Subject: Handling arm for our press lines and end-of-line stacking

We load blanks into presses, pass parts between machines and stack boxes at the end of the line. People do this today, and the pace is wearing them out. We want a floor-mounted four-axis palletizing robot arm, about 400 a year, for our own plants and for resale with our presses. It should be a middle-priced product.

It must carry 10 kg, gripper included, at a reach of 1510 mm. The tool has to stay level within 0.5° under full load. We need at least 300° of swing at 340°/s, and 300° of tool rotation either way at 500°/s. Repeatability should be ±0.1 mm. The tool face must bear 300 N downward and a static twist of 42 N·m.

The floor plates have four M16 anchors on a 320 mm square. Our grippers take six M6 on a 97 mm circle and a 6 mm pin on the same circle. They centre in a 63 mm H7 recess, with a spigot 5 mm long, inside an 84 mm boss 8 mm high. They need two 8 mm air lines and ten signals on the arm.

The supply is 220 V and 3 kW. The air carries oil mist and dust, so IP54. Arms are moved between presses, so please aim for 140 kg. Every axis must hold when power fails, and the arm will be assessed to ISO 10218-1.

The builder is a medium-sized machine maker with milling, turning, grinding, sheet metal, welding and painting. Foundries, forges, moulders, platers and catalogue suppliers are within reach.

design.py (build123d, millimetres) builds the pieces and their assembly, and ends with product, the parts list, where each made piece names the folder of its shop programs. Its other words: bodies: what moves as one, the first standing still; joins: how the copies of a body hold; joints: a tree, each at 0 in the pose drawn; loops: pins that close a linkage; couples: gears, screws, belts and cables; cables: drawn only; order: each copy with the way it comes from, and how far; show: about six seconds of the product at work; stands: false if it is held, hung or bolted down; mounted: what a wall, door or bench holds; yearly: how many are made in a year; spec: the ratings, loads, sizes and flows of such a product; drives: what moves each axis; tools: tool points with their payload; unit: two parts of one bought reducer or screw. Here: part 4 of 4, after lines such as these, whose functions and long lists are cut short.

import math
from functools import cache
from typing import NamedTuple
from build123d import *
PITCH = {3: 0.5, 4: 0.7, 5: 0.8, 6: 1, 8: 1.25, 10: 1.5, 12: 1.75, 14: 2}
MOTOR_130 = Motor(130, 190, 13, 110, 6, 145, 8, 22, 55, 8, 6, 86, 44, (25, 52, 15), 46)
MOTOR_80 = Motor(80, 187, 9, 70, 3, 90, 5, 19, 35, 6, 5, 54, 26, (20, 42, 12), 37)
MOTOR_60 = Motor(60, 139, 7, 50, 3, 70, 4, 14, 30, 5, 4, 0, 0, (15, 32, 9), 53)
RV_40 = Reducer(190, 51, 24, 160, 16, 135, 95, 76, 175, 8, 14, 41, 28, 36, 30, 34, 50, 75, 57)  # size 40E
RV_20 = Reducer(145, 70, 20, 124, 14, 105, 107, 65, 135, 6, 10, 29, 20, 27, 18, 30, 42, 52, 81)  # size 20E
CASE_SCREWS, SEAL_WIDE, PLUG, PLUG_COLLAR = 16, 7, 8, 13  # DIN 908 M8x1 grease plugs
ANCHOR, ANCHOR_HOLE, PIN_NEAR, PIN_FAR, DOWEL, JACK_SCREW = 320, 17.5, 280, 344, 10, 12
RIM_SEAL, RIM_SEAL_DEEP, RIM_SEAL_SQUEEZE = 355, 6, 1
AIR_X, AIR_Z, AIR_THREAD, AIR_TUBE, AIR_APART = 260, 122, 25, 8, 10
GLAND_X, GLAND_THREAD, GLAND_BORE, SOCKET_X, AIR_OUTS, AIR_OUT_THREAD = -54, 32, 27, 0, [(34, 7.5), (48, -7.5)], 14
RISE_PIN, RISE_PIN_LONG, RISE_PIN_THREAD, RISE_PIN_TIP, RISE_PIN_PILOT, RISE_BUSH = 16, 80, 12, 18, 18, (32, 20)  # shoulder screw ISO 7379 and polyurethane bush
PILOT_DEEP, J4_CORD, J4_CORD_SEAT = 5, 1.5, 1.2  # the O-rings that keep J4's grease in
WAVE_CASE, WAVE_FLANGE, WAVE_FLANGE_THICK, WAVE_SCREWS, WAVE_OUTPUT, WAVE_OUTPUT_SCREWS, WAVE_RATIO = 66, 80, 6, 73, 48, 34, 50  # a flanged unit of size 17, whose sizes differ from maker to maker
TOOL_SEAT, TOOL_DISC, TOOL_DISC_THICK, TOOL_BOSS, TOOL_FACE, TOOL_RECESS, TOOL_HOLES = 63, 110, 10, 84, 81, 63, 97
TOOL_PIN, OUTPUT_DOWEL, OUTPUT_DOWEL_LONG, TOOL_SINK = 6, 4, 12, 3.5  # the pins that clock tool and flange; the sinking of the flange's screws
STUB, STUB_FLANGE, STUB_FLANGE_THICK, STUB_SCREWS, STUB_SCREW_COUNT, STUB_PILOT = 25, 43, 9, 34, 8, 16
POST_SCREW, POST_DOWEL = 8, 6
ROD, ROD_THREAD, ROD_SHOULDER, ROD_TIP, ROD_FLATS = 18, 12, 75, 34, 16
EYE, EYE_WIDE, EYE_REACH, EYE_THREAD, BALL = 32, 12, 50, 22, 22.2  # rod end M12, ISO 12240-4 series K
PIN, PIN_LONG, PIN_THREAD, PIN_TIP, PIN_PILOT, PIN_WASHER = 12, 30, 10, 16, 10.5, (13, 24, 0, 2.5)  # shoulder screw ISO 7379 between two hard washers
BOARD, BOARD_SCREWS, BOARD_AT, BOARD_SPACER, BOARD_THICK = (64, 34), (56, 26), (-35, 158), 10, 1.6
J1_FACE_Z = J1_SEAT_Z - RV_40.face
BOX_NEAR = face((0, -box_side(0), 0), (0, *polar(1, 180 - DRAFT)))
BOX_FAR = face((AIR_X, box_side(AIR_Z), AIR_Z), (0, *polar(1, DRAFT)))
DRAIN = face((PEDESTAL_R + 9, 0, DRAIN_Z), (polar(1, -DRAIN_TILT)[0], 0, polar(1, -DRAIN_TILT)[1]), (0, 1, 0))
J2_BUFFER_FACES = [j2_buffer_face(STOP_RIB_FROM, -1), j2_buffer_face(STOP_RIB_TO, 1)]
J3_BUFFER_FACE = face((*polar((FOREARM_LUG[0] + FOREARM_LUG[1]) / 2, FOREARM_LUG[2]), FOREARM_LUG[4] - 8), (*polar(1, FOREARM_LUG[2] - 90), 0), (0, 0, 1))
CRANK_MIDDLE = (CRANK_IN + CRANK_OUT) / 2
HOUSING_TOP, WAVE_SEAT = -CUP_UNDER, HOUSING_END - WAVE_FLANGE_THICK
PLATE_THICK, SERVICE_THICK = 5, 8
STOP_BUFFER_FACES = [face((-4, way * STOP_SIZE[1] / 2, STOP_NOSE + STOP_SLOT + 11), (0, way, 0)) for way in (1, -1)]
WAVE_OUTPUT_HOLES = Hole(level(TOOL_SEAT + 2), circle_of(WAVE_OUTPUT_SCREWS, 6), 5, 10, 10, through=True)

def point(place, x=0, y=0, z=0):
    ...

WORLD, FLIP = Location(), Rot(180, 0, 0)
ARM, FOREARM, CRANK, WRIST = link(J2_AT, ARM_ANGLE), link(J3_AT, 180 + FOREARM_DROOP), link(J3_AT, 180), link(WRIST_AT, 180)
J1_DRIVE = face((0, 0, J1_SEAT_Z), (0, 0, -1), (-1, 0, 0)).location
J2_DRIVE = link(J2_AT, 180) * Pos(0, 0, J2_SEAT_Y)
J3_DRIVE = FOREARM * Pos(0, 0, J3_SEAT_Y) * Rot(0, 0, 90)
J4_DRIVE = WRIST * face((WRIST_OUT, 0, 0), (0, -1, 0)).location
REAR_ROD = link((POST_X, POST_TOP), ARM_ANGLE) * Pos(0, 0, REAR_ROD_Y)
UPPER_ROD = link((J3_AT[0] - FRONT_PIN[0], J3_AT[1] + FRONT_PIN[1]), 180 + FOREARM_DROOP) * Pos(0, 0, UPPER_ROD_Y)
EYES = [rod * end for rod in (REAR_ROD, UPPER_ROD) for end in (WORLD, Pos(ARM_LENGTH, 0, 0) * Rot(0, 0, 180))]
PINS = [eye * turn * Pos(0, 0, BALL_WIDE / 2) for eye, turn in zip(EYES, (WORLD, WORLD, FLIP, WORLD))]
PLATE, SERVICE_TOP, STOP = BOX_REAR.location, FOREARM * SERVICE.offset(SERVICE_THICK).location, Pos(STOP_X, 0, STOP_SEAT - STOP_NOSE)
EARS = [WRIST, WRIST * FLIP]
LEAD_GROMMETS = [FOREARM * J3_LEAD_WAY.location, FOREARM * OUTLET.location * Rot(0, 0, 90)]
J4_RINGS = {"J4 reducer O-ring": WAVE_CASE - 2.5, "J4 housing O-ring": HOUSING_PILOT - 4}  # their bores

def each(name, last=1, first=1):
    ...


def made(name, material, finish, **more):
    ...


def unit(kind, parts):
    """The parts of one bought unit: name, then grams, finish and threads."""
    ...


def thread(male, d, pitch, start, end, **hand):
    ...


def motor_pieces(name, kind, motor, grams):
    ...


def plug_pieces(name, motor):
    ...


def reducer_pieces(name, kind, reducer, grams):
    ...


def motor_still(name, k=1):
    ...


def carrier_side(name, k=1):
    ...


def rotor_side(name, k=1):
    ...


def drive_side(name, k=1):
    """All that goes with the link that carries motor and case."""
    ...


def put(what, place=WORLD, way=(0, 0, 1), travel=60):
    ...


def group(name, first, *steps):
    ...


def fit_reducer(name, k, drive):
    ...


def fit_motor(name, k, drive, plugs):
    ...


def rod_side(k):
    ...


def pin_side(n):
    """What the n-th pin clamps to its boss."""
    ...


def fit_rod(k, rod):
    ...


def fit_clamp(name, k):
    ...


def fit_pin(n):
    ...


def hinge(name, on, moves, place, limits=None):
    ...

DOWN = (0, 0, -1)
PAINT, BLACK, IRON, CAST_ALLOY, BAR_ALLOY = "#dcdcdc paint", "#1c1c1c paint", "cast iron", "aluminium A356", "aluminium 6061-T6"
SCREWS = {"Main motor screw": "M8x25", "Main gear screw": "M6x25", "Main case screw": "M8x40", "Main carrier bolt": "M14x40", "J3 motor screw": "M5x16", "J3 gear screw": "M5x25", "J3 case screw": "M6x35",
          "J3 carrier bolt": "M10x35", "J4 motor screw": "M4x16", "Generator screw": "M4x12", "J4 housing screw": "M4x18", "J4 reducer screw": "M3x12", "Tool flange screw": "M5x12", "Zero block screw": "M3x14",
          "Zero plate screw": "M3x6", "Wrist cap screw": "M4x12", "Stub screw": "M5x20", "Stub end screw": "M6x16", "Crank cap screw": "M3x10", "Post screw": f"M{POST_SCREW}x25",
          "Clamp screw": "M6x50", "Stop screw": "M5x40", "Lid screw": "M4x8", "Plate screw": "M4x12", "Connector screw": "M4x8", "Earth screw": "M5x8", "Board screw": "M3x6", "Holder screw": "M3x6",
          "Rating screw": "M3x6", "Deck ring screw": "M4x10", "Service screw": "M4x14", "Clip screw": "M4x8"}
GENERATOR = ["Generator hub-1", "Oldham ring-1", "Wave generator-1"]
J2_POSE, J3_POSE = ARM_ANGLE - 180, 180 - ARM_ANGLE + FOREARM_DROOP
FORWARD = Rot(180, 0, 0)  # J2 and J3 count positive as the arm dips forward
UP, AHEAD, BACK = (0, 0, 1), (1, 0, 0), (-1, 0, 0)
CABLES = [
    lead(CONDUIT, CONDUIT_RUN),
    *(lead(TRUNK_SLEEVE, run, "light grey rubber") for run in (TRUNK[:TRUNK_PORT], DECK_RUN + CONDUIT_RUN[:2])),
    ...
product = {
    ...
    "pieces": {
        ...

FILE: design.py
        **made("Stub shaft", "alloy steel 42CrMo4", "zinc steel"),
        **made("Inner spacer", "steel C45", "blackened steel"),
        **made("Outer spacer", "steel C45", "blackened steel"),
        **made("Shaft washer", "steel C45", "blackened steel"),
        **made("Crank cap", BAR_ALLOY, BLACK),
        **made("Tie rod", "steel C45", "chrome"),
        **made("Conduit clamp", BAR_ALLOY, BLACK),
        **made("Light conduit clamp", BAR_ALLOY, PAINT, folder="conduit_clamp"),
        **made("Stop block", "steel C45", "zinc steel"),
        **made("Zero block", BAR_ALLOY, "aluminium"),
        **made("Zero plate", "stainless steel 304", "stainless steel"),
        **made("Box lid", "steel DC01", BLACK),
        **made("Connector plate", "aluminium 5052-H32", "aluminium"),
        **made("Rating plate", "aluminium 5052-H32", "aluminium"),
        **made("Service plate", "aluminium 5052-H32", "aluminium"),
        **made("Deck ring", "stainless steel 304", "stainless steel"),
        **made("Lid gasket", "foam", "black rubber"),
        **made("Plate gasket", "foam", "black rubber"),
        **made("Service gasket", "foam", "black rubber"),
        **made("Battery board", "FR4", "green"),
        **motor_pieces("Main", "AC servo motor, 130 frame, 220 V 1.3 kW 8.3 Nm 1500 rpm, 20.8 Nm and 4500 rpm at most, with 24 V brake and 17-bit absolute encoder", MOTOR_130, 8500),
        **motor_pieces("J3", "AC servo motor, 80 frame, 220 V 750 W 2.4 Nm 3000 rpm, 7.2 Nm and 6000 rpm at most, with 24 V brake and 17-bit absolute encoder", MOTOR_80, 3400),
        **motor_pieces("J4", "AC servo motor, 60 frame, 220 V 200 W 0.64 Nm 3000 rpm, 1.9 Nm and 6000 rpm at most, with 24 V brake and 17-bit absolute encoder", MOTOR_60, 1400),
        **plug_pieces("Main", MOTOR_130), **plug_pieces("J3", MOTOR_80),
        **unit("keyed hybrid angle plug M14x1, 6 poles 5 A 250 V and 7 signal poles", {"J4 motor plug": (20, BLACK, thread(False, 14, 1, (0, 0, 0), (0, 0, 6)))}),
        **reducer_pieces("Main", "cycloidal reducer RV-40E-57", RV_40, 9600), **reducer_pieces("J3", "cycloidal reducer RV-20E-81", RV_20, 4800),
        **unit("strain wave reducer, size 17, ratio 50, with Oldham coupling, crossed-roller output bearing and seal",
               {"Circular spline": (400, "steel"), "Flexspline": (30, "steel"), "Wave generator": (55, "steel"), "Oldham ring": (8, "steel"), "Generator hub": (45, "steel"),
                "Wave output hub": (180, "steel", WAVE_OUTPUT_HOLES.threads())}),
        **{name: {"bought": f"ORING {bore}x{J4_CORD}", "material": "rubber NBR"} for name, bore in J4_RINGS.items()},
        # The second end of each rod is left-handed, so that turning the rod sets its length
        **unit("spherical rod end M12, ISO 12240-4 series K", {"Rod end": (90, "zinc steel", thread(False, ROD_THREAD, PITCH[ROD_THREAD], (EYE_REACH, 0, 0), (EYE_REACH - EYE_THREAD, 0, 0))), "Rod end ball": (25, "steel")}),
        **unit("spherical rod end M12 LH, left-hand thread, ISO 12240-4 series K",
               {"Left-hand rod end": (90, "zinc steel", thread(False, ROD_THREAD, PITCH[ROD_THREAD], (EYE_REACH, 0, 0), (EYE_REACH - EYE_THREAD, 0, 0), left=True)), "Left-hand rod end ball": (25, "steel")}),
        **unit("hexagon nut M12 LH, left-hand thread", {"Left-hand lock nut": (16, "zinc steel", thread(False, ROD_THREAD, PITCH[ROD_THREAD], (0, 0, 0), (0, 0, 10.8), left=True))}),
        # Tightened to 25 Nm, a pin draws with 13 kN: 40 MPa under the washer on the boss
        **unit("shoulder screw ISO 7379, 12 x 30, thread M10", {"Pin screw": (52, "zinc steel", thread(True, PIN_THREAD, PITCH[PIN_THREAD], (0, 0, -PIN_LONG), (0, 0, -PIN_LONG - PIN_TIP)))}),
        **unit("shoulder screw ISO 7379, 16 x 80, thread M12",
               {"Rise stop pin": (175, "zinc steel", thread(True, RISE_PIN_THREAD, PITCH[RISE_PIN_THREAD], (0, 0, -RISE_PIN_LONG), (0, 0, -RISE_PIN_LONG - RISE_PIN_TIP)))}),
        "Rise stop bush": {"bought": "polyurethane buffer bush 16 x 32 x 20, 90 Shore A", "material": "TPU", "finish": "light grey plastic", "grams": 15},
        **unit("coded heavy-duty connector, size 16 B, 40 poles 16 A 500 V", {"Connector housing": (210, "dark grey paint"), "Connector hood": (260, "#707070 paint"), "Connector lever": (20, "stainless steel")}),
        **{f"Wrist bearing {ring}": {"bought": "BEARING 6004"} for ring in ("inner", "outer")},
        **unit("sealed double-row cylindrical roller bearing NNF 5004, 20 x 42 x 30, static rating 49 kN", {"Crank bearing inner": (60, "steel"), "Crank bearing outer": (140, "steel")}),
        **{name: {"bought": f"ISO4762 {size}", "finish": "zinc steel"} for name, size in SCREWS.items()},
        "Shaft set screw": {"bought": "ISO4026 M8x20"},
        "Lock nut": {"bought": "ISO4032 M12"},
        **unit("hardened washer ISO 7089 300 HV, 13 x 24 x 2.5", {"Pin washer": (6, "zinc steel")}),
        "Post dowel": {"bought": f"ISO2338 {POST_DOWEL}x16"},
        "Output dowel": {"bought": f"ISO2338 {OUTPUT_DOWEL}x{OUTPUT_DOWEL_LONG}"},
        **unit("hardened washer ISO 7092, 15 x 24 x 2.5", {"J2 carrier washer": (5, "zinc steel")}),
        **unit("hardened washer ISO 7092, 10.5 x 18 x 1.6", {"J3 carrier washer": (2, "zinc steel")}),
        **unit("toothed lock washer DIN 6798 A 5.3", {"Earth washer": (0.3, "zinc steel")}),
        "Board spacer": {"bought": f"STANDOFF M3x{BOARD_SPACER}"},
        **unit("screw plug DIN 908 M8x1", {"Grease plug": (5, "zinc steel", thread(True, PLUG, 1, (0, 0, 0), (0, 0, -8)))}),
        **unit("polyurethane buffer 12 x 4 with M4 stud", {"Buffer": (2, "light grey plastic", thread(True, 4, PITCH[4], (0, 0, 0), (0, 0, -4)))}),
        **unit("gland M25x1.5 with a two-hole insert, for two air tubes 8", {"Air inlet": (35, "stainless steel", thread(True, AIR_THREAD, 1.5, (0, 0, 0), (0, 0, -8)))}),
        **unit("push-in bulkhead elbow M14x1 with nut, air tube 8 at both ends", {"Air outlet": (22, "stainless steel", thread(True, AIR_OUT_THREAD, 1, (0, 0, -SERVICE_THICK), (0, 0, 9))),
                                                                                 "Air outlet nut": (4, "stainless steel", thread(False, AIR_OUT_THREAD, 1, (0, 0, 0), (0, 0, 5)))}),
        **unit("circular socket M16x1.5, 12 poles 2 A", {"User socket": (20, "stainless steel", thread(True, 16, 1.5, (0, 0, 0), (0, 0, -8)))}),
        **unit("conduit gland M32x1.5 for conduit 34", {"Conduit gland": (90, "stainless steel", thread(True, GLAND_THREAD, 1.5, (0, 0, 0), (0, 0, -SERVICE_THICK)))}),
        **unit("lithium cell ER14505 3.6 V 2.6 Ah, not rechargeable", {"Lithium cell": (18, "green plastic")}),
        **unit("clip holder for one AA cell, with leads", {"Cell holder": (8, "black plastic")}),
        "Rim seal": {"bought": f"axial lip seal {RIM_SEAL}", "material": "rubber NBR", "finish": "black rubber", "grams": 40},
        **unit("ring terminal M5, 2.5 mm2", {"Earth lug": (1, "brass")}),
        **unit("cable clip 22, polyamide", {"Cable clip": (5, "black plastic")}),
        **unit("cushioned cable clip 40", {"Harness clip": (16, "black plastic")}),
        "Lead grommet": {"bought": "split two-cable grommet 22", "material": "rubber NBR", "finish": "grey rubber", "grams": 3},
        "Clamp sleeve": {"bought": "split clamp insert 38 for conduit 34", "material": "rubber NBR", "finish": "black rubber", "grams": 10},
        "Deck grommet": {"bought": "slit multi-hole sealing grommet 50, 11 holes, IP54", "material": "rubber NBR", "finish": "grey rubber", "grams": 25},
    },
    "bodies": {
        "base": ["Base-1"],
        "turret": ["Turret-1", "Anchor post-1", *each("Post screw", 4), *drive_side("Main", 1), *drive_side("Main", 2), *each("Grease plug", 4), "Buffer-3", "Buffer-5", "Conduit clamp-1", "Light conduit clamp-1",
                   *each("Clamp sleeve", 2), *each("Clamp screw", 4), "Deck grommet-1", "Deck ring-1", *each("Deck ring screw", 4), *each("Post dowel", 2), *pin_side(1), "Zero plate-2", *each("Zero plate screw", 4, 3)],
        "lower arm": ["Lower arm-1", *carrier_side("Main", 2), "Main carrier O-ring-2", *each("Main carrier bolt", 12, 7), *each("Grease plug", 8, 7), *carrier_side("J3"), "J3 carrier O-ring-1", *each("J3 carrier bolt", 6),
                      *each("J2 carrier washer", 6), *each("J3 carrier washer", 6), "Inner spacer-1", *each("Clamp sleeve", 4, 3),
                      "Stub shaft-1", *each("Stub screw", STUB_SCREW_COUNT), *each("Crank bearing inner", 2), "Shaft washer-1", "Stub end screw-1", *each("Conduit clamp", 3, 2), *each("Clamp screw", 8, 5)],
        "forearm": ["Forearm-1", *drive_side("J3"), *each("Grease plug", 6, 5), "Buffer-4", "Service plate-1", *each("Service screw", 8), "Conduit gland-1", "User socket-1", *each("Air outlet", 2), *each("Air outlet nut", 2),
                    "Service gasket-1", *each("Lead grommet", 2), "Wrist shaft-1", "Shaft set screw-1", *each("Wrist spacer", 2), *each("Wrist bearing inner", 2), "Rise stop pin-1", "Rise stop bush-1"],
        "wrist": ["Wrist body-1", *motor_still("J4"), *each("J4 motor screw", 4), "J4 housing-1", *each("J4 housing screw", 10), "Circular spline-1", *each("J4 reducer screw", 12), "Zero block-1",
                  *each("Zero block screw", 2), *each("Wrist bearing outer", 2), *each("Wrist cap", 2), *each("Wrist cap screw", 8), "Cable clip-1", "Clip screw-1", *pin_side(4),
                  "J4 motor plug-1", *(f"{name}-1" for name in J4_RINGS)],
        "flange": ["Tool flange-1", "Flexspline-1", "Wave output hub-1", *each("Tool flange screw", 6), "Output dowel-1", "Zero plate-1", *each("Zero plate screw", 2)],
        "crank": ["Bell crank-1", *each("Crank bearing outer", 2), "Outer spacer-1", "Crank cap-1", *each("Crank cap screw", 4), "Conduit clamp-4", *each("Clamp screw", 10, 9),
                  "Clamp sleeve-5", *pin_side(2), *pin_side(3)],
        "rear rod": rod_side(1), "upper rod": rod_side(2),
        "J1 rotor": rotor_side("Main", 1), "J2 rotor": rotor_side("Main", 2), "J3 rotor": rotor_side("J3"),
        "J4 rotor": ["J4 motor rotor-1", *GENERATOR, "Generator screw-1"],
    },
    "joins": [["Main input seal-1", "Turret-1", "press"], ["Main input seal-2", "Turret-1", "press"], ["J3 input seal-1", "Forearm-1", "press"], ["Deck grommet-1", "Turret-1", "press"],
              *([grommet, "Forearm-1", "press"] for grommet in each("Lead grommet", 2)), ["Rim seal-1", "Base-1", "press"], ["Lithium cell-1", "Cell holder-1", "clamp"],
              *([spacer, "Connector plate-1", "press"] for spacer in each("Board spacer", 4)), *([ring, "Wrist shaft-1", "press"] for ring in each("Wrist bearing inner", 2)),
              *([dowel, "Turret-1", "press"] for dowel in each("Post dowel", 2)), ["Output dowel-1", "Tool flange-1", "press"], ["Rise stop bush-1", "Rise stop pin-1", "press"],
              *([sleeve, clamp, "press"] for sleeve, clamp in zip(each("Clamp sleeve", 5), ["Conduit clamp-1", "Light conduit clamp-1", *each("Conduit clamp", 4, 2)]))],
    "joints": [
        hinge("J1", "base", "turret", Pos(0, 0, J1_FACE_Z + 30), [-170, 170]),
        # The controller also keeps the forearm between 30 degrees above level and 65 below. Each range stands alone here
        # At 31 the rise stop's bush meets the crank, and at 33.5 its pin's head, 8.5 short of dead centre; the upper rod and the wrist take none of that load.
        # J3's peak less the forearm's weight, 370 Nm, puts 4.2 kN on the pin, 5.4 kN at most on rear rod and post, and 14 kN on a crank bearing
        hinge("J2", "turret", "lower arm", ARM * Pos(0, 0, 20) * FORWARD, [-140 - J2_POSE, 0 - J2_POSE]),
        hinge("J3", "lower arm", "forearm", FOREARM * Pos(0, 0, 45) * FORWARD, [-30 - J3_POSE, 155 - J3_POSE]),
        hinge("wrist pivot", "forearm", "wrist", WRIST * FORWARD),
        hinge("J4", "wrist", "flange", J4_DRIVE * Pos(0, 0, WAVE_SEAT), [-360, 360]),
        hinge("crank pivot", "lower arm", "crank", CRANK * Pos(0, 0, CRANK_MIDDLE)),
        hinge("rear rod pin", "turret", "rear rod", EYES[0]),
        hinge("upper rod pin", "crank", "upper rod", EYES[2]),
        hinge("J1 motor", "turret", "J1 rotor", J1_DRIVE * FLIP),
        hinge("J2 motor", "turret", "J2 rotor", J2_DRIVE * FLIP),
        hinge("J3 motor", "forearm", "J3 rotor", J3_DRIVE * FLIP),
        hinge("J4 motor", "wrist", "J4 rotor", J4_DRIVE),
    ],
    "loops": [{"between": ["rear rod", "crank"], "at": point(EYES[1]), "axis": [0, 1, 0]}, {"between": ["upper rod", "wrist"], "at": point(EYES[3]), "axis": [0, 1, 0]}],
    "couples": [{"follows": "J1 motor", "drive": "J1", "ratio": -RV_40.ratio, "between": ["Main input gear-1", "Main crankshaft-1"], "unit": True},
                {"follows": "J2 motor", "drive": "J2", "ratio": RV_40.ratio, "between": ["Main input gear-2", "Main crankshaft-3"], "unit": True},
                {"follows": "J3 motor", "drive": "J3", "ratio": -RV_20.ratio, "between": ["J3 input gear-1", "J3 crankshaft-1"], "unit": True},
                {"follows": "J4 motor", "drive": "J4", "ratio": -WAVE_RATIO, "between": ["Wave generator-1", "Flexspline-1"], "unit": True}],
    # Motor torque times ratio, at 85% in the cycloidal reducers and 65% in the strain wave; J3's and J4's peaks are what their reducers bear
    "drives": [{"joint": "J1", "by": ["Main motor stator-1", "Main motor rotor-1"], "rated": 400, "peak": 1000, "speed": 379, "brake": True},
               {"joint": "J2", "by": ["Main motor stator-2", "Main motor rotor-2"], "rated": 400, "peak": 1000, "speed": 379, "brake": True},
               {"joint": "J3", "by": ["J3 motor stator-1", "J3 motor rotor-1"], "rated": 160, "peak": 410, "speed": 267, "brake": True},
               {"joint": "J4", "by": ["J4 motor stator-1", "J4 motor rotor-1"], "rated": 20, "peak": 44, "speed": 578, "brake": True}],
    "tools": [{"on": "Tool flange-1", "at": point(J4_DRIVE, 0, 0, TOOL_FACE), "payload_kg": 10}],
    "cables": CABLES,
    "order": [
        # Turret and base are joined upside down on the bench, then turned over together
        {"put": ["Turret-1"]}, *fit_reducer("Main", 1, J1_DRIVE),

        group("base", "Base-1", put("Rim seal-1"), put("Grease plug-9", DRAIN.location, travel=40),
              group("stop", "Stop block-1", *(put(f"Buffer-{k}", STOP * on.location, travel=10) for k, on in enumerate(STOP_BUFFER_FACES, 1))), put("@stop"), put(each("Stop screw", 2))),
        put("@base", way=DOWN, travel=120), put(each("Main carrier bolt", 6), way=DOWN, travel=220),
        *fit_motor("Main", 1, J1_DRIVE, each("Grease plug", 2)),
        fit_clamp("Conduit clamp-1", 1), fit_clamp("Light conduit clamp-1", 2), put("@clamp 1"), put("@clamp 2"), put(each("Clamp screw", 4)), put(each("Post dowel", 2)),
        *fit_reducer("Main", 2, J2_DRIVE), *(put(f"Buffer-{k}", on.location, travel=10) for k, on in zip((3, 5), J2_BUFFER_FACES)),
        put("Lower arm-1", ARM), put(each("J2 carrier washer", 6), ARM, travel=80), put([*each("Main carrier bolt", 12, 7), "Grease plug-7"], ARM, travel=110),
        *fit_motor("Main", 2, J2_DRIVE, each("Grease plug", 4, 3)),
        group("forearm", "Forearm-1", *(put(f"Lead grommet-{k}", place, travel=10) for k, place in enumerate(LEAD_GROMMETS, 1)),
              put("Buffer-4", FOREARM * J3_BUFFER_FACE.location, travel=10), *fit_reducer("J3", 1, J3_DRIVE)), put("@forearm", FOREARM, DOWN),
        put(each("J3 carrier washer", 6), ARM), put([*each("J3 carrier bolt", 6), "Grease plug-8"], ARM, travel=80),
        *fit_motor("J3", 1, J3_DRIVE, each("Grease plug", 6, 5)),
        group("wrist", "Wrist body-1",
              group("J4 reducer", ["Circular spline-1", "Flexspline-1", "Wave output hub-1"], put("J4 reducer O-ring-1", J4_DRIVE, DOWN)),
              group("J4 unit", "J4 housing-1", put("@J4 reducer", J4_DRIVE), put(each("J4 reducer screw", 12), J4_DRIVE)),
              put("J4 housing O-ring-1", J4_DRIVE), put("@J4 unit", J4_DRIVE), put(each("J4 housing screw", 10), J4_DRIVE),
              # The dowel is pressed into the loose flange, down to an anvil in its recess, and slides into the reducer's hub
              group("tool flange", "Tool flange-1", put("Output dowel-1", J4_DRIVE, DOWN)), put("@tool flange", J4_DRIVE), put(each("Tool flange screw", 6), J4_DRIVE),
              put(["Zero block-1", "Zero plate-1"], WRIST), put([*each("Zero block screw", 2), *each("Zero plate screw", 2)], WRIST),
              group("J4 motor", motor_still("J4") + ["J4 motor rotor-1"], put(GENERATOR, J4_DRIVE), put("Generator screw-1", J4_DRIVE)),
              put("@J4 motor", travel=160), put(each("J4 motor screw", 4), travel=160), put("J4 motor plug-1", J4_DRIVE, (0, -1, 0), 20), put("Cable clip-1"), put("Clip screw-1")),
        put("@wrist", WRIST, (1, 0, 0), 90), put("Wrist shaft-1", WRIST, travel=110), put("Shaft set screw-1", FOREARM, (0, -1, 0)),
        *(put(what, ear) for k, ear in enumerate(EARS, 1)
          for what in (f"Wrist spacer-{k}", [f"Wrist bearing inner-{k}", f"Wrist bearing outer-{k}"], f"Wrist cap-{k}", each("Wrist cap screw", 4 * k, 4 * k - 3))),
        group("rise stop", "Rise stop pin-1", put("Rise stop bush-1", FOREARM, DOWN, 110)), put("@rise stop", FOREARM, travel=110),
        put("Stub shaft-1", ARM), put(each("Stub screw", STUB_SCREW_COUNT), ARM, travel=110),
        # The upper rod is pinned to the crank on the bench, where a driver reaches that pin
        group("crank", "Bell crank-1", *(put(what, CRANK) for what in (["Crank bearing inner-1", "Crank bearing outer-1"], ["Inner spacer-1", "Outer spacer-1"], ["Crank bearing inner-2", "Crank bearing outer-2"])),
              put("Pin washer-7", PINS[2]), fit_rod(2, UPPER_ROD), put("@rod 2", PINS[2]), *fit_pin(3)),
        put("Pin washer-8", WRIST), put("@crank", CRANK, travel=90), *fit_pin(4),
        *(put(what, CRANK) for what in ("Shaft washer-1", "Stub end screw-1", "Crank cap-1", each("Crank cap screw", 4))),
        {"put": ["Anchor post-1"], "path": [[0, 0, 12], [0, 100, 0]]}, put(each("Post screw", 4)),
        put(each("Pin washer", 6, 5), ARM), fit_rod(1, REAR_ROD), put("@rod 1", ARM), *fit_pin(1), *fit_pin(2),
        *(fit_clamp(f"Conduit clamp-{k - 1}", k) for k in (3, 4, 5)), put("@clamp 3", ARM), put("@clamp 4", ARM), put(each("Clamp screw", 8, 5), ARM), put("@clamp 5"), put(each("Clamp screw", 10, 9)),
        put("Zero plate-2", way=BACK), put(each("Zero plate screw", 4, 3), way=BACK), put("Deck grommet-1"), put("Deck ring-1"), put(each("Deck ring screw", 4)),
        # The service plate is fitted out and its leads and tubes are connected before it is screwed down
        group("service plate", "Service plate-1", put(["Service gasket-1", *each("Air outlet", 2)], SERVICE_TOP, DOWN), put(["Conduit gland-1", "User socket-1", *each("Air outlet nut", 2)], SERVICE_TOP)),
        put("@service plate", SERVICE_TOP), put(each("Service screw", 8), SERVICE_TOP),
        {"put": ["Harness clip-1"], "path": [[0, 0, 3], [12, 0, 0], [0, 0, 180]]}, *(put(what, travel=180) for what in ("Earth washer-1", "Earth lug-1", ["Clip screw-2", "Earth screw-1"])),
        group("panel", "Connector plate-1", put(each("Board spacer", 4), PLATE), put(["Battery board-1", "Cell holder-1", "Plate gasket-1"], PLATE, DOWN),
              put([*each("Board screw", 4), *each("Holder screw", 2)], PLATE, DOWN), put("Lithium cell-1", PLATE, DOWN),
              put(each("Connector housing", 2), PLATE), put(each("Connector screw", 8), PLATE), put(each("Connector hood", 2), PLATE),
              put(["Connector lever-1", "Connector lever-3"], PLATE, (0, 1, 0)), put(["Connector lever-2", "Connector lever-4"], PLATE, (0, -1, 0))),
        put("@panel", PLATE), put(each("Plate screw", 8), PLATE),
        put("Air inlet-1", BOX_FAR.location), put("Rating plate-1", BOX_NEAR.location), put(each("Rating screw", 4), BOX_NEAR.location),
        put("Lid gasket-1", travel=10), {"put": ["Box lid-1"], "path": [[0, 0, 3], [100, 0, 0]]}, put(each("Lid screw", 7), travel=60),
    ],
    "show": [{"move": {"J1": -60, "J2": 55, "J3": -35}, "seconds": 1.3}, {"move": {"J2": 85, "J3": -40, "J4": 60}, "seconds": 0.8}, {"move": {"J2": 45, "J3": -45}, "seconds": 0.8},
             {"move": {"J1": 115, "J4": -180}, "seconds": 1.5}, {"move": {"J2": 100, "J3": -70}, "seconds": 0.9}, {"move": {"J2": 40, "J3": -35}, "seconds": 0.8},
             {"move": {"J1": 0, "J2": 0, "J3": 0, "J4": 0}, "seconds": 1.3}],
    "stands": False, "mounted": ["Base-1"],
    "spec": {"grams": 140000, "volts": 220, "watts": 3000, "ip": 54, "mates": [["Base-1", f"holes {ANCHOR}"], ["Tool flange-1", f"PCD {TOOL_HOLES}"]],
             # The payload at three times its weight, and J4's allowed static torque
             "loads": [{"on": "Tool flange-1", "newtons": 300, "way": list(DOWN), "at": point(J4_DRIVE, 0, 0, TOOL_FACE)}, {"joint": "J4", "newton_metres": 42}]},
}
